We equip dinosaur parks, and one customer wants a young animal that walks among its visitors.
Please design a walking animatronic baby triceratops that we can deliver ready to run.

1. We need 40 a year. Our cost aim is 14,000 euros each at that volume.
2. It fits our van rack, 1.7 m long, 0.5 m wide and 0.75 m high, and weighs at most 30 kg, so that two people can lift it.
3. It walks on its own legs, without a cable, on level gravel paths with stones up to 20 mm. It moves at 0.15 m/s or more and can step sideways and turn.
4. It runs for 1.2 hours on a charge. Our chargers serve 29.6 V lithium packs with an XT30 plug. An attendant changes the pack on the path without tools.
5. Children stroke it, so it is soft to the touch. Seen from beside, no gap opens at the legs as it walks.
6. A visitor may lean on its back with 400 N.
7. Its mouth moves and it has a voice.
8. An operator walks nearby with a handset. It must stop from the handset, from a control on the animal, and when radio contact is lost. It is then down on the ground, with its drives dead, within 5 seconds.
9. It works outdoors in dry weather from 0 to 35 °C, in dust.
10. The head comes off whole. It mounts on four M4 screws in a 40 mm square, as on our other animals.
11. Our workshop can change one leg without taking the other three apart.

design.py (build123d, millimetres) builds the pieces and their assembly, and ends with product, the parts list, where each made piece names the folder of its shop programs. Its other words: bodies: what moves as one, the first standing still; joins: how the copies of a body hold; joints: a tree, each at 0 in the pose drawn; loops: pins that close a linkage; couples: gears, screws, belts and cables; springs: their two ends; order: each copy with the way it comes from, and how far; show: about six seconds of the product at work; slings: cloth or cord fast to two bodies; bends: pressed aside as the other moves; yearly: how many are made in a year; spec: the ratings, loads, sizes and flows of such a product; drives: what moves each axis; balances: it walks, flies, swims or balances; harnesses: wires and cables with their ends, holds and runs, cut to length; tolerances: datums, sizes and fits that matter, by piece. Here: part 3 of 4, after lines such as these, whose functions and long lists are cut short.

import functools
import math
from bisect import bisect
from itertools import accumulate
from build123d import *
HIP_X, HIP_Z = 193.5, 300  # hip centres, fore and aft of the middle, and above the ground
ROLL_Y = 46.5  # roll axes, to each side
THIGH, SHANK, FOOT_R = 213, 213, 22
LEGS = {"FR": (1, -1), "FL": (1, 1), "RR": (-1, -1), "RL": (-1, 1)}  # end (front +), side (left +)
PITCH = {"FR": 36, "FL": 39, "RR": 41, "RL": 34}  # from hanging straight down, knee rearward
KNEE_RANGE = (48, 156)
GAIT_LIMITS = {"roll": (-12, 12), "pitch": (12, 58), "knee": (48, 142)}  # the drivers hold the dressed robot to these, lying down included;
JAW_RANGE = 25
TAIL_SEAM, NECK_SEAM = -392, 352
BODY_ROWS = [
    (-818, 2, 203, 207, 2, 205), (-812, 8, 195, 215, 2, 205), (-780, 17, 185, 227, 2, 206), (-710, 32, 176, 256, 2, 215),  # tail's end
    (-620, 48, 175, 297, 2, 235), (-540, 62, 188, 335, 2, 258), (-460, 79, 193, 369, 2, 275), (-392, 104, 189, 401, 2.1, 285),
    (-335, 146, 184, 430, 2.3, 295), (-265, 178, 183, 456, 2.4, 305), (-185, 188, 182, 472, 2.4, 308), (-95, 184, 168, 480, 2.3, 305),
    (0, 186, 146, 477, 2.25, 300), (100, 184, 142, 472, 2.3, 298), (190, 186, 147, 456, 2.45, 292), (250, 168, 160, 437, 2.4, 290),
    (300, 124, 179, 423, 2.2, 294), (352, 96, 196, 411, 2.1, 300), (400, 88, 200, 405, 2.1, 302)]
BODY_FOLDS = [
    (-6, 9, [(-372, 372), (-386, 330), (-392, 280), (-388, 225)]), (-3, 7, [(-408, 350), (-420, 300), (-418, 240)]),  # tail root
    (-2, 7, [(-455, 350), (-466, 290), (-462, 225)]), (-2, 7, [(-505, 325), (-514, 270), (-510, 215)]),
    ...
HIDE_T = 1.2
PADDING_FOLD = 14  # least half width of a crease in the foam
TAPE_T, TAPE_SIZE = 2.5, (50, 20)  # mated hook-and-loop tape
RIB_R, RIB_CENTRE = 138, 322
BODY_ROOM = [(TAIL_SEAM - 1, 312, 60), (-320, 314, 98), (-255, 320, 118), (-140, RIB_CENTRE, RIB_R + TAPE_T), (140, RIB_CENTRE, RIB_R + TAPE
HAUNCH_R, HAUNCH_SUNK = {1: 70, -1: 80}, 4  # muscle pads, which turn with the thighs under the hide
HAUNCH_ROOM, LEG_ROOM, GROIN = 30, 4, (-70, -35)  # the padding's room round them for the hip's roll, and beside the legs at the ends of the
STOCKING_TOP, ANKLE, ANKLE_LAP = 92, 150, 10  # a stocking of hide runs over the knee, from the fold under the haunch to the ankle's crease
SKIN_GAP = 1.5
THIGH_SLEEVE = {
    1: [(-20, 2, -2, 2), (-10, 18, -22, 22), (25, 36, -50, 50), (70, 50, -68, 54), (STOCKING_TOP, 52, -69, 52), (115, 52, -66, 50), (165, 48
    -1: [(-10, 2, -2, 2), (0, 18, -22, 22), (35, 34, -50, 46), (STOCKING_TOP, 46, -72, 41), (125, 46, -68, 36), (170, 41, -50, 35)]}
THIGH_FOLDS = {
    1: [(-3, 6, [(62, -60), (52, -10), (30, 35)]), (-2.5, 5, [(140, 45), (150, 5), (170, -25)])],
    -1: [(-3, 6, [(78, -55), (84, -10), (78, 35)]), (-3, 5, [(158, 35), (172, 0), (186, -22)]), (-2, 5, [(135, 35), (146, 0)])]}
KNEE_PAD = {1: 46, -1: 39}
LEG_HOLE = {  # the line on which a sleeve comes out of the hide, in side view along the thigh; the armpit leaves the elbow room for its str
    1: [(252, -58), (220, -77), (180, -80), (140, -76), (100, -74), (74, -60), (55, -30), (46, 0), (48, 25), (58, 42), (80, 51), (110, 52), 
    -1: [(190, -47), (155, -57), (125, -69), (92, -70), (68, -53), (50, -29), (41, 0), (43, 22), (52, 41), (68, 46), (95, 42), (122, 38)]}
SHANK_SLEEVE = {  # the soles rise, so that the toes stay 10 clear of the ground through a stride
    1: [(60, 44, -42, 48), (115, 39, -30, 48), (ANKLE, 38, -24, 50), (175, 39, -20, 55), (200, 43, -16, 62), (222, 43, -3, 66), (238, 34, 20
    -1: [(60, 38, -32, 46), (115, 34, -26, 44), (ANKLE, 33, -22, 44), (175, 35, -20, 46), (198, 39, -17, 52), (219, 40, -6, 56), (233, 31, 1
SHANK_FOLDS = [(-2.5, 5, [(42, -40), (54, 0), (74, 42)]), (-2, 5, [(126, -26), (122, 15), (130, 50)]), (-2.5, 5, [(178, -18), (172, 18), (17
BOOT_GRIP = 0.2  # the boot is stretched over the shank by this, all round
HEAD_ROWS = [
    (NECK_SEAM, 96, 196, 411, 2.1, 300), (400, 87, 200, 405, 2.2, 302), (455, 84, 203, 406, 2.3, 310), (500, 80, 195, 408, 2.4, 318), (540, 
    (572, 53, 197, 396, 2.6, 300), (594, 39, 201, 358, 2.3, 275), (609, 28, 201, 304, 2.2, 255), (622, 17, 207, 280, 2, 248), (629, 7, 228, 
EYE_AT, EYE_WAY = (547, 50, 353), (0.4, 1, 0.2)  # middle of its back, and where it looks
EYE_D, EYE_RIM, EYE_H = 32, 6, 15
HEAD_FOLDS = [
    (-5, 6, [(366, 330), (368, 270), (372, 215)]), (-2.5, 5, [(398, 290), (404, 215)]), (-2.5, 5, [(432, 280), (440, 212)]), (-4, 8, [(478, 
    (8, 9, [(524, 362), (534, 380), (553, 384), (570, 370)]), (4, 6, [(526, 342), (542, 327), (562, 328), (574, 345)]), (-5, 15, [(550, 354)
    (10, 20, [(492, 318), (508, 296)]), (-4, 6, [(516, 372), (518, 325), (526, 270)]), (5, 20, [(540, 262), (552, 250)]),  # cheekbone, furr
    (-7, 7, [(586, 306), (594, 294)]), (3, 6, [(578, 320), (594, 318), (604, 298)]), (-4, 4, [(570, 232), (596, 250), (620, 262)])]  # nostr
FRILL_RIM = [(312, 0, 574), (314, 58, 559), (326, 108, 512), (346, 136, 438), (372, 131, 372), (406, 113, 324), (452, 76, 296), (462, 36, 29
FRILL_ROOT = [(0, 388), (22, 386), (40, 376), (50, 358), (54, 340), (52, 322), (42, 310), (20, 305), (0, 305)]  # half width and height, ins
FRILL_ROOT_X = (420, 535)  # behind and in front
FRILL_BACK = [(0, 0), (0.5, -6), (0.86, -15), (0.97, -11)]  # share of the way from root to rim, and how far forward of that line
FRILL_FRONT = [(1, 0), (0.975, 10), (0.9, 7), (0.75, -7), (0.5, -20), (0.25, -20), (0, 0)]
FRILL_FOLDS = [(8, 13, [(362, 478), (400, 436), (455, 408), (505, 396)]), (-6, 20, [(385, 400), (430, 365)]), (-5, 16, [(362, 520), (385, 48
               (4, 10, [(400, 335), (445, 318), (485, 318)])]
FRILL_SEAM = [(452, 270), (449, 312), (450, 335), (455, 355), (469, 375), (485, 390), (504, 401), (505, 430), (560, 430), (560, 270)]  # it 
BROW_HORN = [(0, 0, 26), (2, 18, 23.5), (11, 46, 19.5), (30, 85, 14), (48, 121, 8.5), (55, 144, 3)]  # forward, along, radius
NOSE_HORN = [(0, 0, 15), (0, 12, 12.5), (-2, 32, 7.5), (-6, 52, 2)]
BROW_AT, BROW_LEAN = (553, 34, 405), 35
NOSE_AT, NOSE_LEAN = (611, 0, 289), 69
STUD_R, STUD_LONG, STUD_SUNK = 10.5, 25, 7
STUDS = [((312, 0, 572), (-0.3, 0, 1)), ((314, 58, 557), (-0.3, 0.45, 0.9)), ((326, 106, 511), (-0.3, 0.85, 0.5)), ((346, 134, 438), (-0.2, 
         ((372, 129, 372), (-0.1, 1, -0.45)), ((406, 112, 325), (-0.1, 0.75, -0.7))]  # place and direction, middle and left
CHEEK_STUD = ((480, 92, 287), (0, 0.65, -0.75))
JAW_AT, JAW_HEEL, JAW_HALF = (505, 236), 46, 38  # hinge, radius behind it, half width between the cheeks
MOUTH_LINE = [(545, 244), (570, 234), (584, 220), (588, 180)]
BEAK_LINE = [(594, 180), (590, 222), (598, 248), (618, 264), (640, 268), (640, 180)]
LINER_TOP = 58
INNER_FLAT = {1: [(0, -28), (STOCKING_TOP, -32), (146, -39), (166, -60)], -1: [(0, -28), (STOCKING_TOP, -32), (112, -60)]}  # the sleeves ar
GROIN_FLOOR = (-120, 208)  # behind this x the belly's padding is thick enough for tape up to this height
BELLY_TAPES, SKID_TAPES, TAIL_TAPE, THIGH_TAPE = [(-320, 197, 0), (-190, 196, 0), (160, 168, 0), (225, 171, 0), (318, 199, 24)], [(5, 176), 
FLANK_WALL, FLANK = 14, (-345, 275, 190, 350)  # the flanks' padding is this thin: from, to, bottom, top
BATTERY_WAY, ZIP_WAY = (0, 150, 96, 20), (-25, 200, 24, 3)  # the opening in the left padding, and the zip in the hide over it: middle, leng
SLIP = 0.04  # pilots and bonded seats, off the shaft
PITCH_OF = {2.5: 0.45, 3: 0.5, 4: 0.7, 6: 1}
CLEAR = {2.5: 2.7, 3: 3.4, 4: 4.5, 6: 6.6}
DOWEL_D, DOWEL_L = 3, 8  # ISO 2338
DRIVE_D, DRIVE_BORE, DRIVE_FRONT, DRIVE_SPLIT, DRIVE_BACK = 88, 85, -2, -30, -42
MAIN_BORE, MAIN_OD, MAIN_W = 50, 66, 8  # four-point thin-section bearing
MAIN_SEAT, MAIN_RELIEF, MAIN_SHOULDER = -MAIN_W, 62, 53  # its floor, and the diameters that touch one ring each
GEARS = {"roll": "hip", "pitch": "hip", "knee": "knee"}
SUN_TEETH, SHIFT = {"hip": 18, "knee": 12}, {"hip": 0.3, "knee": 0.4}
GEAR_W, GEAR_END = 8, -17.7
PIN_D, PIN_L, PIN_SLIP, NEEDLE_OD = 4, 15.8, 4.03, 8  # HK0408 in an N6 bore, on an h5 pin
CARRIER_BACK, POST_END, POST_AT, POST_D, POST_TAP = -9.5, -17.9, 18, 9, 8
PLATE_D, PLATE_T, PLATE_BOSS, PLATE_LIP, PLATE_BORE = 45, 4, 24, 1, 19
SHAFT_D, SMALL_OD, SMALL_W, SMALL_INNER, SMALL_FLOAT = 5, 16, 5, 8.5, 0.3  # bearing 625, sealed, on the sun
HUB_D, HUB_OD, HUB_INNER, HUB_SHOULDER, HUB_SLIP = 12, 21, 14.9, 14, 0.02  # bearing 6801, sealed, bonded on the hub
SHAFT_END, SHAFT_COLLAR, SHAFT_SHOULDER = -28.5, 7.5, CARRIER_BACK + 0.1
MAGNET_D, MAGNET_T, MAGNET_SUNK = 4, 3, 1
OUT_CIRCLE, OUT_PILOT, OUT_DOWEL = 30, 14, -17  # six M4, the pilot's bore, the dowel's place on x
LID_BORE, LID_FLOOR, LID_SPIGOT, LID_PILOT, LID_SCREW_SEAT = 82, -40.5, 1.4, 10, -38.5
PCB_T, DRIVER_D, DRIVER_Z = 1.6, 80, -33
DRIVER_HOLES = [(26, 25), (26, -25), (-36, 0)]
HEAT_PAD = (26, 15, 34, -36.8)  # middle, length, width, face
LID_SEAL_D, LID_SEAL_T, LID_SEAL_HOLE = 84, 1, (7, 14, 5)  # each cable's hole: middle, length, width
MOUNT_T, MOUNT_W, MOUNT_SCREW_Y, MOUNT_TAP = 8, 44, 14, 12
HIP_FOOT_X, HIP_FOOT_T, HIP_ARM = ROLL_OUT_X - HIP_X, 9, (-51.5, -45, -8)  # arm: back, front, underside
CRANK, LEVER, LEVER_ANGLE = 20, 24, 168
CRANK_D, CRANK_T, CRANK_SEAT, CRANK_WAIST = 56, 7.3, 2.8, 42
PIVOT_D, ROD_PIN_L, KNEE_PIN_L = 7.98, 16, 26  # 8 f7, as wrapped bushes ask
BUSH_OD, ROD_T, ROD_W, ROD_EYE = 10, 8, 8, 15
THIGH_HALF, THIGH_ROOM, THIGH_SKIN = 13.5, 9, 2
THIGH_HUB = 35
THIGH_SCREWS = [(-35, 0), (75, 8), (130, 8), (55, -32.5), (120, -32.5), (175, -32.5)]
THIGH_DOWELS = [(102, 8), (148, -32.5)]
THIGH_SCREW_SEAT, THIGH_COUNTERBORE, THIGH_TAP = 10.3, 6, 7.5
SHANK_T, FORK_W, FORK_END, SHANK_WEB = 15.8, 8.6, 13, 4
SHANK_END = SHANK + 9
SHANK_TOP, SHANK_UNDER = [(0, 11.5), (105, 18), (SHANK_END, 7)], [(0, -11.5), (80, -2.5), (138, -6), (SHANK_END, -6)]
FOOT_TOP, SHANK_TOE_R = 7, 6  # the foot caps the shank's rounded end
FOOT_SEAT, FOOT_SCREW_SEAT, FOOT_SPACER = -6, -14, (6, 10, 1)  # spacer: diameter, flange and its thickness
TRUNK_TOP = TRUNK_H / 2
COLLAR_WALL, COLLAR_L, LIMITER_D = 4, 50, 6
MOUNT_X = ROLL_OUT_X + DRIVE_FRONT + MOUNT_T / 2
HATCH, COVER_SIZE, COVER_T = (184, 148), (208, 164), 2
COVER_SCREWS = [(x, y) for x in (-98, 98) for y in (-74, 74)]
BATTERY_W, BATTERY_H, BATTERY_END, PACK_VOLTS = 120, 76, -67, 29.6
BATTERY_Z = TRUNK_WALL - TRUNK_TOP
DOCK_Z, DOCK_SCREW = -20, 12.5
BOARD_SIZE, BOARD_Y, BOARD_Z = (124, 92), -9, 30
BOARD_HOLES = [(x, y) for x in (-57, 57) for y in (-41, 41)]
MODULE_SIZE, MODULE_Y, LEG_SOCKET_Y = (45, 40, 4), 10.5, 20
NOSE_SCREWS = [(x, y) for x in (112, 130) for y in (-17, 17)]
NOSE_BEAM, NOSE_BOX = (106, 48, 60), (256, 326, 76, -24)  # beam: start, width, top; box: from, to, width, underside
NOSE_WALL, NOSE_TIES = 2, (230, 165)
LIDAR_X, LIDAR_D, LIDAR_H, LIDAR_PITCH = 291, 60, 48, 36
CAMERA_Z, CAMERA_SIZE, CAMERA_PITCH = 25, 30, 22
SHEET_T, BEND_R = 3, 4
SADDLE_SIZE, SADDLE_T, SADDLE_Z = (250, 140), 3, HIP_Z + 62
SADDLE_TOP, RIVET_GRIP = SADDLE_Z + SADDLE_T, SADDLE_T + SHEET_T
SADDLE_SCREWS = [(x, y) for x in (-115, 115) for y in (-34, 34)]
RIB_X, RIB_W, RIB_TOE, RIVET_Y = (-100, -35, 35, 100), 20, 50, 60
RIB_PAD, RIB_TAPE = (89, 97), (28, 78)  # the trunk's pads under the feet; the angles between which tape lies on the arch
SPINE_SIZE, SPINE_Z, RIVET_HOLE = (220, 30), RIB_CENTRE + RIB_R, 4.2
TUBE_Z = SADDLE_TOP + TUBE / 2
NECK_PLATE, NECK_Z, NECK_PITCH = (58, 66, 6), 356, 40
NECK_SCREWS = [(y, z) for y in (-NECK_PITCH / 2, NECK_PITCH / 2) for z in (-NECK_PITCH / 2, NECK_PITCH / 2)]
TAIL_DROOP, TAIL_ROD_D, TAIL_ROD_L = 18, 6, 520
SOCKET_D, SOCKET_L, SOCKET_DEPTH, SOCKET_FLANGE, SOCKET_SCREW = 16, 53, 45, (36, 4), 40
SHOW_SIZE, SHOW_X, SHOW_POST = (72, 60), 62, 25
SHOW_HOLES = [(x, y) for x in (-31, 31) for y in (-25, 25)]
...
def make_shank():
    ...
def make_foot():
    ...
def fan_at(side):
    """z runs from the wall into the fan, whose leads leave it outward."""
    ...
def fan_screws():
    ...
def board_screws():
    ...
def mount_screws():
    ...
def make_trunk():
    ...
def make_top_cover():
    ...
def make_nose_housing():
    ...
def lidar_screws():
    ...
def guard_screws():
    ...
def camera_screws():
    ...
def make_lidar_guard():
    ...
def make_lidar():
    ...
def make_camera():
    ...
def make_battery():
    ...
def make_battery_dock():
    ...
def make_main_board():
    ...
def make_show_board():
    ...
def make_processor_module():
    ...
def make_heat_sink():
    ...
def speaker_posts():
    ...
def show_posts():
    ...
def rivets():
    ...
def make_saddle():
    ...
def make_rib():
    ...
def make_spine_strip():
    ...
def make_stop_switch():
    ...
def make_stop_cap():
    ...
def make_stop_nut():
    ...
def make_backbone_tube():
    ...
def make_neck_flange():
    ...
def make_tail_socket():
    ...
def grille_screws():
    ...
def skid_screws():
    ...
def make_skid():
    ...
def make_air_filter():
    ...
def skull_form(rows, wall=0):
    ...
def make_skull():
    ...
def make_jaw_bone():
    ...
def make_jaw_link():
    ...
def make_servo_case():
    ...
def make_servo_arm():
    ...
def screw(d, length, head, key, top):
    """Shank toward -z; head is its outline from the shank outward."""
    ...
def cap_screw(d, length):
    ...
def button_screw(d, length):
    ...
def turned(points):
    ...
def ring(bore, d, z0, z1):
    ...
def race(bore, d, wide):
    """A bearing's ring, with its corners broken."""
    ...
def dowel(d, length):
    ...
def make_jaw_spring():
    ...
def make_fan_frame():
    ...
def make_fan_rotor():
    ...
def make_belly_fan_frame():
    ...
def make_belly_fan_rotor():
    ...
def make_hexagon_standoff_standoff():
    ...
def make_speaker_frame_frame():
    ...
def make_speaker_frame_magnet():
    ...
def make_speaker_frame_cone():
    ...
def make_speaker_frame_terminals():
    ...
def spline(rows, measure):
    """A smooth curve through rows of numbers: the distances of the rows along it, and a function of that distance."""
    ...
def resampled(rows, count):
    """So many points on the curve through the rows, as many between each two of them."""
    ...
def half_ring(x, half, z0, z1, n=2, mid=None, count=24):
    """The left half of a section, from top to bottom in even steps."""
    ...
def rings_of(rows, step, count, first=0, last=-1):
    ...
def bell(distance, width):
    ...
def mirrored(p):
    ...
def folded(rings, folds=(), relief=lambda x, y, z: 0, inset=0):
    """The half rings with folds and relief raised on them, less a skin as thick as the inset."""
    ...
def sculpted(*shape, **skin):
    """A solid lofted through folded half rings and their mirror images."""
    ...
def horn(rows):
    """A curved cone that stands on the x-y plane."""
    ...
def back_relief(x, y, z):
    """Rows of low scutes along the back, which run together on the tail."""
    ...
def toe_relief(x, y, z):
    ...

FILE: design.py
def row_at(rows, x):
    return [row[0] for row in rows].index(x)


def body_row(x):
    return row_at(BODY_ROWS, x)


def torso_lines(*sculpt, **skin):
    """The sections of the torso's left side, from back to belly, each in fifteen curves that run into each other."""
    lines = []
    for ring in folded(rings_of(BODY_ROWS, 8, 60, body_row(TAIL_SEAM), body_row(NECK_SEAM)), *sculpt, **skin):
        row = [mirrored(ring[1]), *ring, mirrored(ring[-2])]
        lines.append([Edge.make_spline(ring[k:k + 5], tangents=[(row[n + 2] - row[n]) / 2 for n in (k, k + 4)], scale=False, parameters=list(range(5))) for k in range(0, 60, 4)])
    return lines


@functools.cache
def hide_lines():
    return torso_lines(BODY_FOLDS, back_relief)


@functools.cache
def padding_lines():
    """Smoother than the hide, in which the scutes and the creases' lips are moulded."""
    return torso_lines([(high, max(width, PADDING_FOLD) if high < 0 else width, line) for high, width, line in BODY_FOLDS], inset=HIDE_T)


def torso_loft(sections):
    across = Rot(0, 0, 90)
    return across.inverse() * Solid.make_loft([across * Wire(section) for section in sections])


def left_half(lines):
    return torso_loft([*line, Edge.make_line(line[-1] @ 1, line[0] @ 0)] for line in lines)


@functools.cache
def torso_form():
    return left_half(hide_lines())


@functools.cache
def padding_form():
    return left_half(padding_lines())


@functools.cache
def hide_form():
    return torso_loft([*outer, Edge.make_line(outer[-1] @ 1, inner[-1] @ 1), *inner[::-1], Edge.make_line(inner[0] @ 0, outer[0] @ 0)] for outer, inner in zip(hide_lines(), padding_lines()))


@functools.cache
def tail_form():
    return sculpted(rings_of(BODY_ROWS, 7, 22, 0, body_row(TAIL_SEAM)), BODY_FOLDS, back_relief)


@functools.cache
def head_form():
    return sculpted(rings_of(HEAD_ROWS, 6, 48), HEAD_FOLDS)


def frill_rings():
    """Half rings from the root behind, over the rim, to the root in front."""
    spokes = []
    for rim, root in zip(FRILL_RIM, FRILL_ROOT):
        line = [(Vector(x, *root) * (1 - s) + Vector(rim) * s + Vector(ahead, 0, 0)) for x, face in zip(FRILL_ROOT_X, (FRILL_BACK, FRILL_FRONT)) for s, ahead in face]
        spokes.append(resampled([tuple(p) for p in line], 41))
    other = lambda p: (p[0], -p[1], p[2])
    return [resampled([other(ring[1]), *ring, other(ring[-2])], 5 * len(ring) + 6)[5:-5] for ring in zip(*spokes)]


@functools.cache
def frill_form():
    return sculpted(frill_rings(), FRILL_FOLDS, lambda x, y, z: 5 * bell(y, 14) * bell(z - 480, 70))


@functools.cache
def thigh_form(end):
    """The sleeve above the stocking."""
    return sculpted(rings_of(THIGH_SLEEVE[end], 6, 20, 0, row_at(THIGH_SLEEVE[end], STOCKING_TOP)), THIGH_FOLDS[end])


@functools.cache
def knee_form(end):
    """The sleeve inside the stocking. It fills its top, and lies loose in it from there to the knee pad."""
    r, wide = KNEE_PAD[end] - 0.5, KNEE_PAD[end] - 4
    rows = [(x, half - less, z0 + less / 4, z1 - less) for (x, half, z0, z1), less in zip(THIGH_SLEEVE[end][row_at(THIGH_SLEEVE[end], STOCKING_TOP):], (0, 1.5, 12))]
    knee = [(THIGH + r * math.sin(t), wide * math.cos(t), -r * math.cos(t), r * math.cos(t)) for t in map(math.radians, (0, 22, 44, 64, 80))]
    return sculpted(rings_of(rows + knee, 6, 20), inset=HIDE_T)


def sculpted_bend(end):
    return sum(knee_bend(leg) for leg in LEGS if LEGS[leg][0] == end) / 2


@functools.cache
def stocking_form(end, inset=0):
    """Lofted round the knee, in the thigh's frame, through rings that span from a line behind the knee to one through its crook."""
    bend, r = sculpted_bend(end), KNEE_PAD[end]
    cos, sin = polar(1, bend)
    down = lambda x, z: (THIGH + x * cos - z * sin, x * sin + z * cos)
    thigh, shank = THIGH_SLEEVE[end][row_at(THIGH_SLEEVE[end], STOCKING_TOP):], SHANK_SLEEVE[end][:row_at(SHANK_SLEEVE[end], ANKLE) + 1]
    top, shin = thigh[-1][3], shank[0][3]
    crook = (top - shin * cos) / sin
    x = down(crook, shin)[0]
    behind = [*((u, z0, half) for u, half, z0, _ in thigh), *((THIGH + u, z, r) for u, z in around(2 * r, (k * bend / 3 - 90 for k in range(4)))), *((*down(u, z0), half) for u, half, z0, _ in shank)]
    before = [*((u, z1) for u, _, _, z1 in thigh[:-1]), (x - 18, top), (x - 5, top + 5), down(crook + 18, shin), *(down(u, z1) for u, _, _, z1 in shank[1:])]
    (long, back_at), (short, front_at) = spline(behind, math.dist), spline(before, math.dist)
    rings, count = [], round(long[-1] / 6)
    for k in range(count + 1):
        (x0, z0, half), (x1, z1) = back_at(long[-1] * k / count), front_at(short[-1] * k / count)
        span = math.hypot(x1 - x0, z1 - z0)
        rings.append([(x0 + (x1 - x0) * t / span, y, z0 + (z1 - z0) * t / span) for _, y, t in half_ring(0, half, 0, span, count=20)])
    return sculpted(rings, THIGH_FOLDS[end] + [(high, width, [down(*p) for p in line]) for high, width, line in SHANK_FOLDS], inset=inset)


@functools.cache
def shank_form(end):
    """The boot, with the neck over which the stocking laps."""
    first = row_at(SHANK_SLEEVE[end], ANKLE)
    _, half, z0, z1 = SHANK_SLEEVE[end][first]
    with BuildPart() as boot:
        add(sculpted(rings_of(SHANK_SLEEVE[end], 5, 28, first), SHANK_FOLDS, toe_relief))
        with BuildSketch(Plane.YZ.offset(ANKLE)):
            with Locations((0, (z0 + z1) / 2)):
                Ellipse(half - HIDE_T, (z1 - z0) / 2 - HIDE_T)
        extrude(amount=-ANKLE_LAP)
    return boot.part


# ================================================================ costume
def side_prism(points, y0, y1):
    """An outline in side view, from y0 to y1."""
    return Solid.extrude(Face(Wire.make_polygon([(x, y0, z) for x, z in points])), (0, y1 - y0, 0))


def haunch_frame(end):
    """The left thigh's frame in the stance in which the costume is sculpted."""
    return thigh_frame(end, 1, sum(PITCH[leg] for leg in LEGS if LEGS[leg][0] == end) / 2)


def beyond_flat(end):
    """All that lies nearer to the trunk than a left thigh sleeve's inner face."""
    return Solid.extrude(Face(Wire.make_polygon([(x, y, -150) for x, y in [*INNER_FLAT[end], (0, -60)]])), (0, 0, 300))


def leg_swing(end, y0, y1):
    """What a dressed left thigh sweeps between its gait's limits, from y0 to y1 outward of the leg plane."""
    r = KNEE_PAD[end]
    rows = [row for row in THIGH_SLEEVE[end] if row[0] > 20] + [(THIGH + r, 0, -r, r)]
    ahead, back = (Rot(0, pitch, 0) for pitch in GAIT_LIMITS["pitch"])
    outline = [back * Pos(x, 0, z0 - LEG_ROOM) for x, _, z0, _ in rows] + [ahead * Pos(x, 0, z1 + LEG_ROOM) for x, _, _, z1 in rows[::-1]]
    return thigh_frame(end, 1, 0) * side_prism([(p.position.X, p.position.Z) for p in outline], y0, y1) & block(TAIL_SEAM + 25, NECK_SEAM, 0, 300, 0, 400)


def hip_opening(end):
    """The window in the left padding in which haunch, drives and thigh move."""
    with BuildPart() as opening:
        add([thigh_frame(end, 1, 0) * room for room in rounds(CENTRE, 2 * (HAUNCH_R[end] + HAUNCH_ROOM), -20, 100, Plane.ZX) + rounds(CENTRE, 144, -85, 0, Plane.ZX)])
        add(leg_swing(end, GROIN[0], 100))
    return opening.part


def belly_opening(top):
    return block(SKID_X[0] + 1, SKID_X[1] - 1, -FILTER_SIZE[1] / 2 - 2, FILTER_SIZE[1] / 2 + 2, 100, top)


def make_tape_patch():
    with BuildPart() as patch:
        Box(TAPE_SIZE[0], TAPE_T, TAPE_SIZE[1])
    return patch.part


def make_rib_tape():
    with BuildPart() as tape:
        extrude(Plane.YZ * sector(RIB_R, RIB_R + TAPE_T, sum(RIB_TAPE) / 2, (RIB_TAPE[1] - RIB_TAPE[0]) / 2), amount=TAPE_SIZE[1] / 2, both=True)
    return tape.part


def belly_tapes():
    return [Pos(x, 0, z) * Rot(0, -slope, 0) for x, z, slope in BELLY_TAPES]


def flank_room():
    rows = [(x, half - FLANK_WALL, z0 + FLANK_WALL, z1 - FLANK_WALL, *rest) for x, half, z0, z1, *rest in BODY_ROWS[body_row(TAIL_SEAM) - 1:]]
    with BuildPart() as room:
        add(sculpted(rings_of(rows, 16, 30, 1, -2), [(high, max(width, PADDING_FOLD), line) for high, width, line in BODY_FOLDS if high < 0 or width > 20]))
        add(block(*FLANK[:2], -1, 250, *FLANK[2:]), mode=Mode.INTERSECT)
    return room.part


@functools.cache
def torso_room():
    with BuildPart() as room:
        for x, z, r in BODY_ROOM:
            with BuildSketch(Plane((x, 0, z), x_dir=(0, -1, 0), z_dir=(1, 0, 0))):
                Circle(r)
        loft(ruled=True)
        add(flank_room())
        add(block(TAIL_SEAM - 1, GROIN_FLOOR[0], -250, 250, 100, GROIN_FLOOR[1]), mode=Mode.SUBTRACT)
        add([side_prism(SKID_SIDE, -1, SKID_HALF + TAPE_T), belly_opening(SKID_Z + 1)])
        add(rounds(CENTRE, STOP_CAP + 14, SPINE_Z - 10, 520))
        add([place * make_tape_patch() for place in belly_tapes()])
        add(block(TAIL_SEAM - 1, TAIL_SEAM + TAPE_T, -1, TAIL_TAPE[0] + TAPE_SIZE[1] / 2, TAIL_TAPE[1] - TAPE_SIZE[0] / 2, TAIL_TAPE[1] + TAPE_SIZE[0] / 2))
    return room.part


@functools.cache
def torso_outside():
    """The left padding before it is hollowed."""
    with BuildPart() as half:
        add(padding_form())
        add([hip_opening(1), hip_opening(-1)], mode=Mode.SUBTRACT)
    return half.part


@functools.cache
def torso_half():
    with BuildPart() as half:
        add(torso_outside())
        add(torso_room(), mode=Mode.SUBTRACT)
    return half.part


def battery_way(x, long, high, corner):
    with BuildPart() as way:
        with BuildSketch(Plane.XZ.offset(-70)):
            with Locations((x, HIP_Z + BATTERY_Z + BATTERY_H / 2)):
                RectangleRounded(long, high, corner)
        extrude(amount=-150)
    return way.part


def make_left_torso():
    with BuildPart() as half:
        add(torso_half())
        add(battery_way(*BATTERY_WAY), mode=Mode.SUBTRACT)
    return half.part


def make_right_torso():
    return other_hand(torso_half(), Plane.XZ)


def holed_half(form, legs):
    """The left half of a torso's form with the holes for these legs as they stand. Each hugs the sleeve outside, and is open inside to let the air out."""
    with BuildPart() as half:
        add(form)
        for hole in (belly_opening(200), *map(leg_hole, legs)):
            add(hole, mode=Mode.SUBTRACT)
    return half.part


def leg_hole(leg):
    end = LEGS[leg][0]
    with BuildPart() as hole:
        with BuildSketch(Plane(thigh_frame(end, 1, PITCH[leg]) * Pos(0, 100, 0) * FLAT)):
            with BuildLine():
                Spline(*LEG_HOLE[end])
                Line(LEG_HOLE[end][-1], LEG_HOLE[end][0])
            make_face()
        extrude(amount=100 - sum(GROIN) / 2)
        add(leg_swing(end, *GROIN))
    return hole.part


@functools.cache
def hide(legs):
    return holed_half(hide_form(), legs)


def zip_way():
    return battery_way(*ZIP_WAY)


def make_right_hide():
    return other_hand(hide(RIGHT), Plane.XZ)


def make_left_hide():
    with BuildPart() as half:
        add(hide(LEFT))
        add(zip_way(), mode=Mode.SUBTRACT)
    return half.part


def make_battery_zip():
    with BuildPart() as fastener:  # its tapes lap behind the hide and it has a slider
        add(hide(LEFT))
        add(zip_way(), mode=Mode.INTERSECT)
    return fastener.part


def tail_room():
    tip = SOCKET_L - SOCKET_DEPTH + TAIL_ROD_L
    return turned([(0, 100), (92, 100), (16, tip - 55), (TAIL_ROD_D + 0.1, tip - 50), (TAIL_ROD_D + 0.1, tip), (0, tip)])


def make_tail():
    with BuildPart() as tail:
        add(TAIL.inverse() * tail_form())
        add(tail_room(), mode=Mode.SUBTRACT)
    return tail.part


def thigh_room():
    """Room in a sleeve for the thigh, the lever's swing and the shank's."""
    with BuildPart() as room:
        with BuildSketch(Plane.XZ):
            Circle(THIGH_HUB + 5.5)
            Polygon((0, -38), (180, -38), (THIGH, -26), (THIGH, 14.5), (48, 14.5), (20, 30), align=None)
            with Locations((THIGH, 0)):
                Circle(24)
        extrude(amount=THIGH_HALF, both=True)
        add(rounds([(THIGH, 0)], 2 * LEVER + ROD_EYE + 2, -SHANK_T / 2 - 1, SHANK_T / 2 + 1, Plane.XZ))
        add(side_prism([(THIGH, 0), *((THIGH + x, z) for x, z in around(130, range(KNEE_RANGE[0] - 20, KNEE_RANGE[1], 27)))], -SHANK_T / 2 - 1, SHANK_T / 2 + 1))
        with Locations((THIGH_TAPE[0], 0, THIGH_TAPE[1])):
            Box(TAPE_SIZE[0], 2 * (THIGH_HALF + TAPE_T), TAPE_SIZE[1])
    return room.part


@functools.cache
def outer_sleeve(end):
    """Shoulder or haunch with the outer half of the left thigh's sleeve."""
    with BuildPart() as sleeve:
        add(Pos(0, -HAUNCH_SUNK, 0) * haunch_frame(end).inverse() * padding_form())
        add(rounds(CENTRE, 2 * HAUNCH_R[end], -10, 100, Plane.ZX), mode=Mode.INTERSECT)
        add([thigh_form(end), knee_form(end)])
        split(bisect_by=Plane.ZX)
        add(thigh_room(), mode=Mode.SUBTRACT)
    return sleeve.part


@functools.cache
def inner_sleeve(end):
    with BuildPart() as sleeve:
        add([thigh_form(end), knee_form(end)])
        split(bisect_by=Plane.XZ)
        add([beyond_flat(end), block(-50, LINER_TOP, -100, 100, -100, 100), thigh_room()], mode=Mode.SUBTRACT)
    return sleeve.part


def make_left_shoulder():
    return outer_sleeve(1)


def make_right_shoulder():
    return other_hand(outer_sleeve(1), Plane.XZ)


def make_left_haunch():
    return outer_sleeve(-1)


def make_right_haunch():
    return other_hand(outer_sleeve(-1), Plane.XZ)


def make_left_fore_liner():
    return inner_sleeve(1)


def make_right_fore_liner():
    return other_hand(inner_sleeve(1), Plane.XZ)


def make_left_hind_liner():
    return inner_sleeve(-1)


def make_right_hind_liner():
    return other_hand(inner_sleeve(-1), Plane.XZ)

@functools.cache
def stocking(end):
    with BuildPart() as skin:
        add(stocking_form(end))
        add(stocking_form(end, HIDE_T), mode=Mode.SUBTRACT)
        add(beyond_flat(end), mode=Mode.SUBTRACT)
    return skin.part


def make_left_fore_stocking():
    return stocking(1)


def make_right_fore_stocking():
    return other_hand(stocking(1), Plane.XZ)


def make_left_hind_stocking():
    return stocking(-1)


def make_right_hind_stocking():
    return other_hand(stocking(-1), Plane.XZ)


def shank_room():
    """The boot grips the shank, and the foot keeps it on."""
    with BuildPart() as room:
        with BuildSketch(Plane.XZ):
            with BuildLine():
                top = ThreePointArc(*((x, z - BOOT_GRIP) for x, z in SHANK_TOP))
                Polyline(top @ 0, (0, FOOT_SEAT + BOOT_GRIP), (SHANK_END, FOOT_SEAT + BOOT_GRIP), top @ 1)
            make_face()
        extrude(amount=SHANK_T / 2 - BOOT_GRIP, both=True)
    return room.part


def foot_room():
    return rounds([(SHANK, 0)], 2 * FOOT_R + 1, -100, FOOT_TOP + 0.5)[0]


def shank_sleeve(end):
    with BuildPart() as sleeve:
        add(shank_form(end))
        add(foot_room(), mode=Mode.SUBTRACT)
        add(shank_room(), mode=Mode.SUBTRACT)
    return sleeve.part


def make_fore_sleeve():
    return shank_sleeve(1)


def make_hind_sleeve():
    return shank_sleeve(-1)


def brow_at(side):
    return Pos(BROW_AT[0], side * BROW_AT[1], BROW_AT[2]) * Rot(0, BROW_LEAN, 0)


NOSE = Pos(*NOSE_AT) * Rot(0, NOSE_LEAN, 0)


def stud_seats():
    return [aimed(place, way, side) * Pos(0, 0, -STUD_SUNK) for place, way in STUDS for side in ((1, -1) if place[1] else (1,))]


def jaw_region(gap):
    """The part of the head that is the lower jaw, or with a gap, its room."""
    x, z = JAW_AT
    with BuildPart() as region:
        with BuildSketch(Plane.XZ):
            with Locations(JAW_AT):
                Circle(JAW_HEEL + gap)
            Polygon((x - 60, z + (34 if gap else 0)), (x, z + 2 * gap), (x + 60, z), (x + 60, z + 60), (x - 60, z + 60), align=None, mode=Mode.SUBTRACT)
            Polygon((x, 170), *((u + gap, v + gap) for u, v in MOUTH_LINE[::-1]), (x, z + 2 * gap), align=None)
        extrude(amount=JAW_HALF + gap, both=True)
    return region.part


@functools.cache
def head_outside():
    seats = [(brow_at(side), BROW_HORN[0][2], 4, 34) for side in (1, -1)] + [(NOSE, NOSE_HORN[0][2], 2, 16)] + [(aimed(*CHEEK_STUD, side), STUD_R, 9, 30) for side in (1, -1)]
    with BuildPart() as head:
        add(head_form())
        add([place * Pos(0, 0, -deep) * Solid.make_cone(r + flare, r + 0.5, deep) for place, r, flare, deep in seats])
        add([place * Solid.make_cylinder(r + 1.5, 30) for place, r, _, _ in seats], mode=Mode.SUBTRACT)
        add([aimed(EYE_AT, EYE_WAY, side) * Solid.make_cylinder(EYE_D / 2 + 0.1, 30) for side in (1, -1)], mode=Mode.SUBTRACT)
        add([jaw_region(SKIN_GAP), side_prism(BEAK_LINE, -60, 60)], mode=Mode.SUBTRACT)
    return head.part


def head_room():
    with BuildPart() as room:
        add(skull_form(SKULL_ROWS))
        add(block(NECK_SEAM - 1, JAW_AT[0] + 10, -22, 22, JAW_FLOOR - 2, 270))  # the jaw's hinge passes here as the skin is pulled on
    return room.part


def make_head_skin():
    with BuildPart() as head:
        add(head_outside())
        add(head_room(), mode=Mode.SUBTRACT)
    return head.part


def jaw_room():
    return block(400, JAW_AT[0] + 57, -16, 16, JAW_FLOOR, 300) + block(400, JAW_AT[0] + 16, -22, 22, JAW_FLOOR + 2, 300)


def make_jaw_skin():
    with BuildPart() as jaw:
        add(head_form())
        add(jaw_region(0), mode=Mode.INTERSECT)
        add(jaw_room(), mode=Mode.SUBTRACT)
    return jaw.part


def make_beak():
    with BuildPart() as beak:
        add(head_form())
        add(side_prism(BEAK_LINE, -60, 60), mode=Mode.INTERSECT)
    return beak.part


@functools.cache
def frill_outside():
    with BuildPart() as frill:
        add(frill_form())
        add([place * Solid.make_cone(STUD_R + 0.2, STUD_R + 14, 16) for place in stud_seats()], mode=Mode.SUBTRACT)
        add(side_prism(FRILL_SEAM, -150, 150), mode=Mode.SUBTRACT)
    return frill.part


def make_frill():
    with BuildPart() as frill:
        add(frill_outside())
        add(head_form(), mode=Mode.SUBTRACT)
    return frill.part


def make_brow_horn():
    return horn(BROW_HORN)


def make_nose_horn():
    return horn(NOSE_HORN)


def make_stud():
    with BuildPart() as stud:
        with BuildSketch(Plane.XZ):
            with BuildLine():
                Polyline((1.5, STUD_LONG), (0, STUD_LONG), (0, 0), (STUD_R, 0))
                RadiusArc((STUD_R, 0), (1.5, STUD_LONG), -44)
            make_face()
        revolve(axis=Axis.Z)
    return stud.part


EYE_R = ((EYE_D / 2) ** 2 + (EYE_H - EYE_RIM) ** 2) / (2 * (EYE_H - EYE_RIM))


def make_eye():
    with BuildPart() as eye:
        with BuildSketch(Plane.XZ):
            with BuildLine():
                Polyline((0, EYE_H), (0, 0), (EYE_D / 2, 0), (EYE_D / 2, EYE_RIM))
                RadiusArc((EYE_D / 2, EYE_RIM), (0, EYE_H), -EYE_R)
            make_face()
        revolve(axis=Axis.Z)
    return eye.part


# ================================================================ assembly
AXES = ("roll", "pitch", "knee")
DRIVES = [(leg, axis) for leg in LEGS for axis in AXES]
GEARED = {gears: [drive for drive in DRIVES if GEARS[drive[1]] == gears] for gears in SUN_TEETH}
RIGHT, LEFT = ("FR", "RR"), ("FL", "RL")
FORE, HIND = ("FR", "FL"), ("RR", "RL")
DOCK = TRUNK * Plane((0, BATTERY_END, DOCK_Z), x_dir=(1, 0, 0), z_dir=(0, 1, 0)).location
CAMERA = TRUNK * Plane((NOSE_BOX[1] - NOSE_WALL, 0, CAMERA_Z), x_dir=(0, 1, 0), z_dir=(1, 0, 0)).location
LIDAR = TRUNK * Pos(LIDAR_X, 0, NOSE_BOX[3])
MAIN_BOARD = TRUNK * Pos(0, BOARD_Y, BOARD_Z)
SHOW_BOARD = Pos(SHOW_X, 0, SADDLE_Z + SHOW_POST)
SPEAKER = Pos(SPEAKER_X, 0, SADDLE_TOP + HEXAGON_STANDOFF_L)
BELLY_FAN = Pos(*BELLY_FAN_AT)
STOP_SWITCH = Pos(0, 0, SPINE_Z + SHEET_T)
LINK_FACE = SERVO_Y + SERVO_ARM_TOP


def on(frames, piece, places=CENTRE, z=0, turn=Pos()):
    """A copy at each of the places in each of the frames."""
    return [copy_of(piece, frame * Pos(x, y, z) * turn) for frame in frames for x, y in places]


def copy_of(piece, place):
    return Solid(piece.solid().wrapped.Moved(place.wrapped))


def thigh_copies(leg):
    """A thigh's inner and outer half, and the halves of its sleeve that lie on them."""
    end, side = LEGS[leg]
    hand, k = "Left" if side > 0 else "Right", 1 if end > 0 else 2
    return f"{hand} inner thigh-{k}", f"{hand} outer thigh-{k}", f"{hand} {'fore' if end > 0 else 'hind'} liner-1", f"{hand} {'shoulder' if end > 0 else 'haunch'}-1"


def tape_patches():
    """The place of each patch of hook-and-loop tape, and the two copies to which its halves are glued."""
    patches = [(place, "Right torso-1", "Left torso-1") for place in belly_tapes()]
    for side, padding in ((-1, "Right torso-1"), (1, "Left torso-1")):
        patches += [(Pos(x, side * (SKID_HALF + TAPE_T / 2), z), "Skid-1", padding) for x, z in SKID_TAPES]
        patches.append((Pos(TAIL_SEAM + TAPE_T / 2, side * TAIL_TAPE[0], TAIL_TAPE[1]) * Rot(90, 0, 90), padding, "Tail-1"))
    for leg, (_, side) in LEGS.items():
        inner, outer, liner, muscle = thigh_copies(leg)
        patches += [(thigh_at(leg) * Pos(THIGH_TAPE[0], k * (THIGH_HALF + TAPE_T / 2), THIGH_TAPE[1]), *pair) for k, pair in ((-side, (inner, liner)), (side, (outer, muscle)))]
    return patches


if __name__ == "__main__":
    cases, outputs, rotors = ([at(*drive) for drive in DRIVES] for at in (drive_at, output_at, rotor_at))
    planets = [place for drive in DRIVES for place in planets_at(*drive)]
    hip_planets, knee_planets = ([place for drive in geared for place in planets_at(*drive)] for geared in GEARED.values())
    hip_rotors, knee_rotors = ([rotor_at(*drive) for drive in geared] for geared in GEARED.values())
    hip_cases = [drive_at(*drive) for drive in GEARED["hip"]]
    rolls, hips, knees = ([drive_at(leg, axis) for leg in LEGS] for axis in AXES)
    hip_feet, knee_mounts, cranks = ([output_at(leg, axis) for leg in LEGS] for axis in AXES)
    thighs = {leg: thigh_at(leg) * FLAT for leg in LEGS}
    shanks = [shank_at(leg) for leg in LEGS]
    rods = [rod_at(leg) for leg in LEGS]
    rivet = turned([(0, 2.4), (4, 1.8), (7, 0), (4, 0), (4, -RIVET_GRIP), (7, -RIVET_GRIP), (4, -RIVET_GRIP - 1.8), (0, -RIVET_GRIP - 2.4)])
    main_gap = (MAIN_BORE + MAIN_OD) / 2
    insert_m3, insert_m4 = ring(3, 4, -4, 0), ring(4, 5, -6, 0)
    here = [Pos()]
    assembly = Compound(children=[
        *on([TRUNK], make_trunk()),  # Trunk
        *on(cases, make_drive_housing()),  # Drive housing
        *on(hip_cases, make_ring_gear(), z=GEAR_END),  # Ring gear
        *on(knees, make_knee_ring_gear(), z=GEAR_END),  # Knee ring gear
        *on(cases, race(main_gap + 0.05, MAIN_OD, MAIN_W) - ring(0, MAIN_RELIEF - 1, 0, 0.3) - ring(0, MAIN_RELIEF - 1, MAIN_W - 0.3, MAIN_W), z=MAIN_SEAT),  # Output bearing outer ring
        *on(outputs, race(MAIN_BORE, main_gap, MAIN_W), z=MAIN_SEAT),  # Output bearing inner ring
        *on(outputs, make_planet_carrier()),  # Planet carrier
        *on(outputs, dowel(DOWEL_D, DOWEL_L), [(OUT_DOWEL, 0)], -DOWEL_L / 2),  # Output dowel
        *on(outputs, dowel(PIN_D, PIN_L), PINS, POST_END - PLATE_T + 0.4),  # Planet pin
        *on(hip_planets, make_planet_gear()),  # Planet gear
        *on(knee_planets, make_knee_planet_gear()),  # Knee planet gear
        *on(planets, race(PIN_D + 0.03, NEEDLE_OD, GEAR_W)),  # Needle bearing
        *on(hip_rotors, make_sun_gear_shaft()),  # Sun gear shaft
        *on(knee_rotors, make_knee_sun_gear_shaft()),  # Knee sun gear shaft
        *on(outputs, race(SMALL_INNER + 0.05, SMALL_OD, SMALL_W), z=SHAFT_SHOULDER),  # Rotor bearing outer ring
        *on(rotors, ring(SHAFT_D, SMALL_INNER, 0, SMALL_W), z=SHAFT_SHOULDER),  # Rotor bearing inner ring
        *on(outputs, race(HUB_INNER + 0.05, HUB_OD, SMALL_W), z=POST_END - SMALL_W),  # Hub bearing outer ring
        *on(rotors, ring(HUB_D, HUB_INNER, 0, SMALL_W), z=POST_END - SMALL_W),  # Hub bearing inner ring
        *on(outputs, make_carrier_plate()),  # Carrier plate
        *on(outputs, screw(3, 10, [(3, -1.86), (6.72, 0)], 2, 0), POSTS, POST_END - PLATE_T + 0.04, OVER),  # Carrier screw
        *on(cases, make_stator()),  # Motor stator
        *on(rotors, make_magnet_rotor()),  # Motor rotor
        *on(hip_rotors, make_rotor_hub()),  # Rotor hub
        *on(knee_rotors, make_knee_rotor_hub()),  # Knee rotor hub
        *on(rotors, dowel(MAGNET_D, MAGNET_T), z=SHAFT_END + MAGNET_SUNK - MAGNET_T),  # Encoder magnet
        *on(cases, make_drive_lid()),  # Drive lid
        *on(cases, make_thermal_pad(), [(HEAT_PAD[0], 0)], HEAT_PAD[3]),  # Thermal pad
        *on(cases, make_driver_board(), z=DRIVER_Z, turn=OVER),  # Driver board
        *on(cases, cap_screw(2.5, 6), DRIVER_HOLES, DRIVER_Z),  # Driver screw
        *on(cases, cap_screw(3, 16), LID_HOLES, LID_SCREW_SEAT, OVER),  # Lid screw
        *on(hip_cases, make_lid_seal(), z=DRIVE_BACK - LID_SEAL_T),  # Lid seal
        *on(rolls, make_roll_mount()),  # Roll mount
        *on(rolls + hips, cap_screw(3, 45), MOUNT_HOLES, DRIVE_BACK, OVER),  # Drive screw
        *on(knees, cap_screw(3, 50), MOUNT_HOLES, DRIVE_FRONT + THIGH_HALF - THIGH_ROOM),  # Knee drive screw
        *on(hips, make_hip_housing()),  # Hip housing
        *on(hips, make_hip_cover()),  # Hip cover
        *on(hips, cap_screw(3, 10), COVER_HOLES, DRIVE_FRONT - 4, OVER),  # Hip cover screw
        *on(knee_mounts, make_knee_mount()),  # Knee mount
        *on(hip_feet + knee_mounts, cap_screw(4, 16), OUT_HOLES, HIP_FOOT_T),  # Output screw
        *on(cranks, make_knee_crank()),  # Knee crank
        *on(cranks, cap_screw(4, 10), OUT_HOLES, CRANK_SEAT),  # Crank screw
        *on([f * Pos(CRANK, 0) for f in cranks] + [f * FLAT * Pos(*polar(LEVER, LEVER_ANGLE), -ROD_PIN_L / 2) for f in shanks], make_rod_pin()),  # Rod pin
        *on(rods, make_knee_rod()),  # Knee rod
        *on(rods, race(PIVOT_D + SLIP, BUSH_OD, ROD_T), [(0, 0), (ROD, 0)], -ROD_T / 2),  # Rod bush
        *on([thighs[leg] for leg in RIGHT], make_right_inner_thigh()),  # Right inner thigh
        *on([thighs[leg] for leg in RIGHT], make_right_outer_thigh()),  # Right outer thigh
        *on([thighs[leg] for leg in LEFT], make_left_inner_thigh()),  # Left inner thigh
        *on([thighs[leg] for leg in LEFT], make_left_outer_thigh()),  # Left outer thigh
        *on(thighs.values(), dowel(DOWEL_D, DOWEL_L), THIGH_DOWELS, -DOWEL_L / 2),  # Thigh dowel
        *on([thighs[leg] * Pos(x, y) * outboard(leg) for leg in LEGS for x, y in THIGH_SCREWS], cap_screw(3, 16), z=THIGH_SCREW_SEAT),  # Thigh screw
        *on([thighs[leg] * Pos(THIGH, 0) * outboard(leg) * turn for leg in LEGS for turn in (OVER, Pos())], ring(PIVOT_D + SLIP, BUSH_OD, 0, 4.5) + ring(PIVOT_D + SLIP, 15, -1, 0), z=THIGH_ROOM),  # Knee bush
        *on([f * FLAT for f in shanks], make_shank()),  # Shank
        *on([f * FLAT for f in shanks], make_knee_pin(), z=-KNEE_PIN_L / 2),  # Knee pin
        *on(shanks, make_foot(), [(SHANK, 0)]),  # Foot
        *on(shanks, ring(4.3, FOOT_SPACER[0], 0, FOOT_SEAT - FOOT_SCREW_SEAT) + ring(4.3, FOOT_SPACER[1], -FOOT_SPACER[2], 0), [(SHANK, 0)], FOOT_SCREW_SEAT),  # Foot spacer
        *on(shanks, button_screw(4, 16), [(SHANK, 0)], FOOT_SCREW_SEAT - FOOT_SPACER[2], OVER),  # Foot screw
        *on([TRUNK, TRUNK * OVER], ring(CLEAR[4], LIMITER_D, -COLLAR_WALL, 0), mount_screws(), TRUNK_TOP),  # Mount sleeve
        *on([TRUNK * Pos(end * MOUNT_X, side * (ROLL_Y + k * MOUNT_SCREW_Y)) * turn for end, side in LEGS.values() for k, turn in ((1, Pos()), (-1, Pos()), (-1, OVER))], button_screw(4, 12), z=TRUNK_TOP),  # Mount screw
        *on([TRUNK], make_battery()),  # Battery
        *on([DOCK], make_battery_dock()),  # Battery plug
        *on([DOCK], insert_m3, [(-DOCK_SCREW, 0), (DOCK_SCREW, 0)]),  # Plug insert
        *on([DOCK], button_screw(3, 6), [(-DOCK_SCREW, 0), (DOCK_SCREW, 0)], 2),  # Plug screw
        *on([TRUNK * Pos(x, y, z) for places, z in ((board_screws(), BOARD_Z), (COVER_SCREWS + NOSE_SCREWS, TRUNK_TOP)) for x, y in places], insert_m3),  # Trunk insert
        *on([TRUNK * place for place in fan_screws()], insert_m3),  # Fan insert
        *on([TRUNK], insert_m4, SADDLE_SCREWS, SADDLE_Z - HIP_Z),  # Saddle insert
        *on([MAIN_BOARD], make_main_board()),  # Main board
        *on([MAIN_BOARD], button_screw(3, 6), BOARD_HOLES, PCB_T),  # Main board screw
        *on([MAIN_BOARD], make_processor_module(), [(0, MODULE_Y)], PCB_T),  # Processor module
        *on([MAIN_BOARD], make_heat_sink(), [(0, MODULE_Y)], PCB_T + MODULE_SIZE[2], FLAT),  # Heat sink
        *on([TRUNK * fan_at(side) for side in (-1, 1)], make_fan_frame()),  # Fan frame
        *on([TRUNK * fan_at(side) for side in (-1, 1)], make_fan_rotor()),  # Fan rotor
        *on([TRUNK * place for place in fan_screws()], cap_screw(3, 16), z=FAN_T),  # Fan screw
        *on([TRUNK], make_top_cover(), z=TRUNK_TOP),  # Top cover
        *on([TRUNK], button_screw(3, 6), COVER_SCREWS, TRUNK_TOP + COVER_T),  # Cover screw
        *on([TRUNK], make_nose_housing()),  # Nose housing
        *on([TRUNK], button_screw(3, 8), NOSE_SCREWS, NOSE_BEAM[2]),  # Nose screw
        *on([CAMERA], make_camera()),  # Camera
        *on([CAMERA], button_screw(3, 8), [(y, 0) for y, _ in camera_screws()], NOSE_WALL),  # Camera screw
        *on([LIDAR], make_lidar()),  # Lidar
        *on([TRUNK], button_screw(3, 8), lidar_screws(), NOSE_BOX[3] + NOSE_WALL),  # Lidar screw
        *on([LIDAR], make_lidar_guard()),  # Lidar guard
        *on([TRUNK], insert_m3, guard_screws(), NOSE_BOX[3], OVER),  # Guard insert
        *on([TRUNK], button_screw(3, 8), guard_screws(), NOSE_BOX[3] - 3, OVER),  # Guard screw
        *on(here, make_saddle(), z=SADDLE_Z),  # Saddle
        *on(here, button_screw(4, 8), SADDLE_SCREWS, SADDLE_TOP),  # Saddle screw
        *on(here, make_rib(), [(x, 0) for x in RIB_X], RIB_CENTRE),  # Rib
        *on([Pos(x, y, SADDLE_TOP) for x, y in rivets()] + [Pos(x, 0, SPINE_Z) for x in RIB_X], rivet, z=SHEET_T),  # Rivet
        *on(here, make_spine_strip(), z=SPINE_Z),  # Spine strip
        *on([STOP_SWITCH], make_stop_switch()),  # Stop switch
        *on([STOP_SWITCH], make_stop_cap()),  # Stop cap
        *on([STOP_SWITCH], make_stop_nut(), z=-SHEET_T),  # Stop nut
        *on(here, make_backbone_tube(), z=TUBE_Z),  # Backbone tube
        *on([NECK], make_neck_flange()),  # Neck flange
        *on([TAIL], make_tail_socket()),  # Tail socket
        *on([TAIL], dowel(TAIL_ROD_D, TAIL_ROD_L), z=SOCKET_L - SOCKET_DEPTH),  # Tail rod
        *on([TAIL], screw(4, 5, [(4, 0)], 2, 0), [(TAIL_ROD_D / 2 + 5, 0)], SOCKET_SCREW, Rot(0, 90, 0)),  # Tail set screw
        *on(here, ring(3, 4.2, 0, SHOW_POST), show_posts(), SADDLE_Z),  # Standoff
        *on([SHOW_BOARD], make_show_board()),  # Show board
        *on([SHOW_BOARD], button_screw(3, 6), SHOW_HOLES, PCB_T),  # Show board screw
        *on(here, make_hexagon_standoff_standoff(), speaker_posts(), SADDLE_TOP),  # Speaker post
        *on(here, button_screw(4, 8), speaker_posts(), SADDLE_Z, OVER),  # Post screw
        *on([SPEAKER], make_speaker_frame_frame()),  # Speaker frame
        *on([SPEAKER], make_speaker_frame_magnet()),  # Speaker magnet
        *on([SPEAKER], make_speaker_frame_cone()),  # Speaker cone
        *on([SPEAKER], make_speaker_frame_terminals()),  # Speaker terminals
        *on(here, button_screw(4, 8), speaker_posts(), SADDLE_TOP + HEXAGON_STANDOFF_L + SPEAKER_FLANGE),  # Speaker screw
        *on(here, make_skull()),  # Skull
        *on([NECK], insert_m4, NECK_SCREWS),  # Skull insert
        *on([NECK], cap_screw(4, 12), NECK_SCREWS, NECK_PLATE[2]),  # Neck screw
        *on([SERVO], make_servo_case()),  # Servo case
        *on([SERVO], make_servo_arm(), turn=Rot(0, 0, 180 - JAW_RANGE / 2)),  # Servo arm
        *on([SERVO], screw(2.9, 9.5, [(2.9, 0), (5.5, 0), (5.5, 1.4), (3.6, 2.4)], 2, 2.4), SERVO_HOLES, 2.5),  # Servo screw
        *on(here, make_jaw_bone()),  # Jaw bone
        *on([JAW, JAW * OVER], ring(JAW_PIN[0] + SLIP, JAW_BUSH, -4, 0), z=JAW_KNUCKLE),  # Jaw bush
        *on([JAW], dowel(*JAW_PIN), z=-JAW_PIN[1] / 2),  # Jaw pin
        *on([JAW], insert_m3, [ARM_TIP], LINK_FACE),  # Jaw insert
        *on([SERVO], make_jaw_link(), [ARM_TIP], SERVO_ARM_TOP + 0.5),  # Jaw link
        *on([SERVO * Pos(0, 0, SERVO_ARM_TOP), JAW * Pos(0, 0, LINK_FACE)], screw(3, 7, [(3, 0), (4, 0), (4, 6), (7, 6), (7, 9)], 2, 9), [ARM_TIP]),  # Link screw
        *on(here, make_jaw_spring(), [SPRING_AT], JAW_FLOOR + 3),  # Jaw spring
        *on([BELLY_FAN], make_belly_fan_frame(), z=BELLY_FAN_T, turn=Rot(0, 180, 0)),  # Belly fan frame
        *on([BELLY_FAN], make_belly_fan_rotor(), z=BELLY_FAN_T, turn=Rot(0, 180, 0)),  # Belly fan rotor
        *on(here, make_skid()),  # Skid
        *on([TRUNK], button_screw(4, 16), skid_screws(), -TRUNK_TOP - SHEET_T, OVER),  # Skid screw
        *on(here, turned([(0, -BUFFER_H), (BUFFER_D, -BUFFER_H), (BUFFER_D, 0), (6, 0), (6, -BUFFER_TAP), (0, -BUFFER_TAP)]), BUFFERS, SKID_Z),  # Buffer
        *on(here, button_screw(6, 10), BUFFERS, SKID_Z + SHEET_T),  # Buffer screw
        *on([BELLY_FAN], make_air_filter(), z=-SHEET_T),  # Air filter
        *on([BELLY_FAN], screw(4.8, 9.5, [(4.8, 0), (9.1, 0), (9.1, 2.3), (6.1, 4)], 3, 4), grille_screws(), -SHEET_T, OVER),  # Grille screw
        *on([Pos(x, 0, RIB_CENTRE) * Rot(0, 0, turn) for turn in (180, 0) for x in RIB_X], make_rib_tape()),  # Rib tape
        *on([place for place, *_ in tape_patches()], make_tape_patch()),  # Tape patch
        *on(here, make_left_torso()),  # Left torso
        *on(here, make_right_torso()),  # Right torso
        *on(here, make_left_hide()),  # Left hide
        *on(here, make_right_hide()),  # Right hide
        *on(here, make_battery_zip()),  # Battery zip
        *on([TAIL], make_tail()),  # Tail
        *on([thigh_at("FR")], make_right_shoulder()),  # Right shoulder
        *on([thigh_at("FL")], make_left_shoulder()),  # Left shoulder
        *on([thigh_at("RR")], make_right_haunch()),  # Right haunch
        *on([thigh_at("RL")], make_left_haunch()),  # Left haunch
        *on([thigh_at("FR")], make_right_fore_liner()),  # Right fore liner
        *on([thigh_at("FL")], make_left_fore_liner()),  # Left fore liner
        *on([thigh_at("RR")], make_right_hind_liner()),  # Right hind liner
        *on([thigh_at("RL")], make_left_hind_liner()),  # Left hind liner
        *on([thigh_at("FR")], make_right_fore_stocking()),  # Right fore stocking
        *on([thigh_at("FL")], make_left_fore_stocking()),  # Left fore stocking
        *on([thigh_at("RR")], make_right_hind_stocking()),  # Right hind stocking
        *on([thigh_at("RL")], make_left_hind_stocking()),  # Left hind stocking
        *on(map(shank_at, FORE), make_fore_sleeve()),  # Fore sleeve
        *on(map(shank_at, HIND), make_hind_sleeve()),  # Hind sleeve
        *on(here, make_head_skin()),  # Head skin
        *on(here, make_jaw_skin()),  # Jaw skin
        *on(here, make_beak()),  # Beak
        *on(here, make_frill()),  # Frill
        *on(map(brow_at, (1, -1)), make_brow_horn()),  # Brow horn
        *on([NOSE], make_nose_horn()),  # Nose horn
        *on(stud_seats() + [aimed(*CHEEK_STUD, side) for side in (1, -1)], make_stud()),  # Stud
        *on([aimed(EYE_AT, EYE_WAY, side) for side in (1, -1)], make_eye()),  # Eye
    ])


# ================================================================ product
def point(frame, x=0, y=0, z=0):
    return [round(v, 4) for v in (frame * Pos(x, y, z)).position]


def way(frame, x=0, y=0, z=1):
    return [round(v, 6) for v in ((frame * Pos(x, y, z)).position - frame.position).normalized()]


def copies(name, index=0, each=1):
    """The copies that belong to the drive, leg or other unit of this index."""
    return [f"{name}-{index * each + k + 1}" for k in range(each)]


def one(name, index=0):
    return f"{name}-{index + 1}"


def tapped(places, d, mouth, floor, frame=Pos()):
    return [{"male": False, "d": d, "pitch": PITCH_OF[d], "from": point(frame, x, y, mouth), "to": point(frame, x, y, floor)} for x, y in places]


def put(names, source=None, travel=60):
    names = [names] if isinstance(names, str) else names
    return {"put": names, "from": source, "travel": travel} if source else {"put": names}


def group(name, steps, source, travel=60):
    return [{"group": name, "steps": steps}, put("@" + name, source, travel)]


HIDE, HEAD_HIDE, HORN = "#7a6c5a rubber", "#6d6257 rubber", "#55514d rubber"
AL6061, AL7075, AL5052 = "aluminium 6061-T6", "aluminium 7075-T6", "aluminium 5052-H32"
MADE = {
    "Trunk": ("PA12", "grey plastic"), "Top cover": ("ABS", "grey plastic"), "Nose housing": ("PA12", "grey plastic"), "Hip cover": ("PA12", "grey plastic"),
    "Lidar guard": ("PA12", "black plastic"), "Skull": ("PA12", "white plastic"), "Jaw bone": ("PA12", "#6a3835 plastic"), "Jaw link": ("acetal (POM)", "white plastic"),
    "Drive housing": (AL6061, "aluminium"), "Drive lid": (AL6061, "aluminium"), "Roll mount": (AL6061, "aluminium"), "Knee mount": (AL7075, "aluminium"),
    "Planet carrier": (AL7075, "aluminium"), "Carrier plate": (AL7075, "aluminium"), "Rotor hub": (AL7075, "aluminium"), "Hip housing": (AL7075, "aluminium"),
    "Knee crank": (AL7075, "aluminium"), "Knee rod": (AL7075, "aluminium"), "Shank": (AL7075, "aluminium"),
    **{f"{hand} {half} thigh": (AL6061, "aluminium") for hand in ("Right", "Left") for half in ("inner", "outer")},
    **dict.fromkeys(("Ring gear", "Knee ring gear"), ("alloy steel 42CrMo4", "steel")), "Knee rotor hub": (AL7075, "aluminium"),
    **dict.fromkeys(("Planet gear", "Knee planet gear", "Sun gear shaft", "Knee sun gear shaft", "Rod pin", "Knee pin"), ("case-hardening steel 16MnCr5", "steel")),
    "Driver board": ("FR4", "green plastic"), "Main board": ("FR4", "black plastic"), "Show board": ("FR4", "green plastic"),
    "Heat sink": ("aluminium 6063-T6", "aluminium"), "Backbone tube": (AL6061, "aluminium"), "Tail socket": (AL6061, "aluminium"),
    "Saddle": (AL6061, "aluminium"), "Rib": (AL5052, "aluminium"), "Spine strip": (AL5052, "aluminium"), "Neck flange": (AL6061, "aluminium"), "Skid": (AL5052, "aluminium"),
    "Foot": ("rubber NR", HEAD_HIDE), "Lid seal": ("rubber EPDM", "black rubber"), "Jaw spring": ("stainless steel 304", "stainless steel"), "Eye": ("acrylic", "#120d0a plastic"),
    **{f"{hand} {name}": ("rubber NR", HIDE) for hand in ("Right", "Left") for name in ("hide", "fore stocking", "hind stocking")},  # all of the outside that stretches
    # Self-skinning polyurethane foam, coloured in the mould
    **{name: ("foam", HIDE) for name in ("Tail", "Fore sleeve", "Hind sleeve")},
    **{f"{hand} {name}": ("foam", HIDE) for hand in ("Right", "Left") for name in ("torso", "shoulder", "haunch", "fore liner", "hind liner")},
    "Head skin": ("foam", HEAD_HIDE), "Jaw skin": ("foam", HEAD_HIDE), "Frill": ("foam", "#94705f rubber"), "Beak": ("foam", "#7d7671 rubber"),
    "Brow horn": ("foam", HORN), "Nose horn": ("foam", HORN), "Stud": ("foam", "#d9d0c6 rubber")}
MOTOR = "frameless outer-rotor brushless motor 76 x 10, 36 slots, 42 poles, 30 V, 2 N m rated, 6 N m peak"
MAIN_BEARING = "sealed four-point contact ball bearing 50 x 66 x 8, 5 kN"
FAN, LOUDSPEAKER = "axial fan 30 x 30 x 10, 5 V, 7 m3/h", "full-range loudspeaker 78 x 78 x 34, 4 ohm, 10 W"
BIG_FAN = "axial fan 80 x 80 x 25, 5 V 2 W, 60 m3/h"
HOBBY_SERVO = "hobby servo standard 55 g, metal gears, 1 N m, 5 V, with potentiometer and aluminium arm"
STOP_BUTTON = "stop switch 16 mm with mushroom cap and nut, push to latch and to release, one normally closed contact, 1 A"
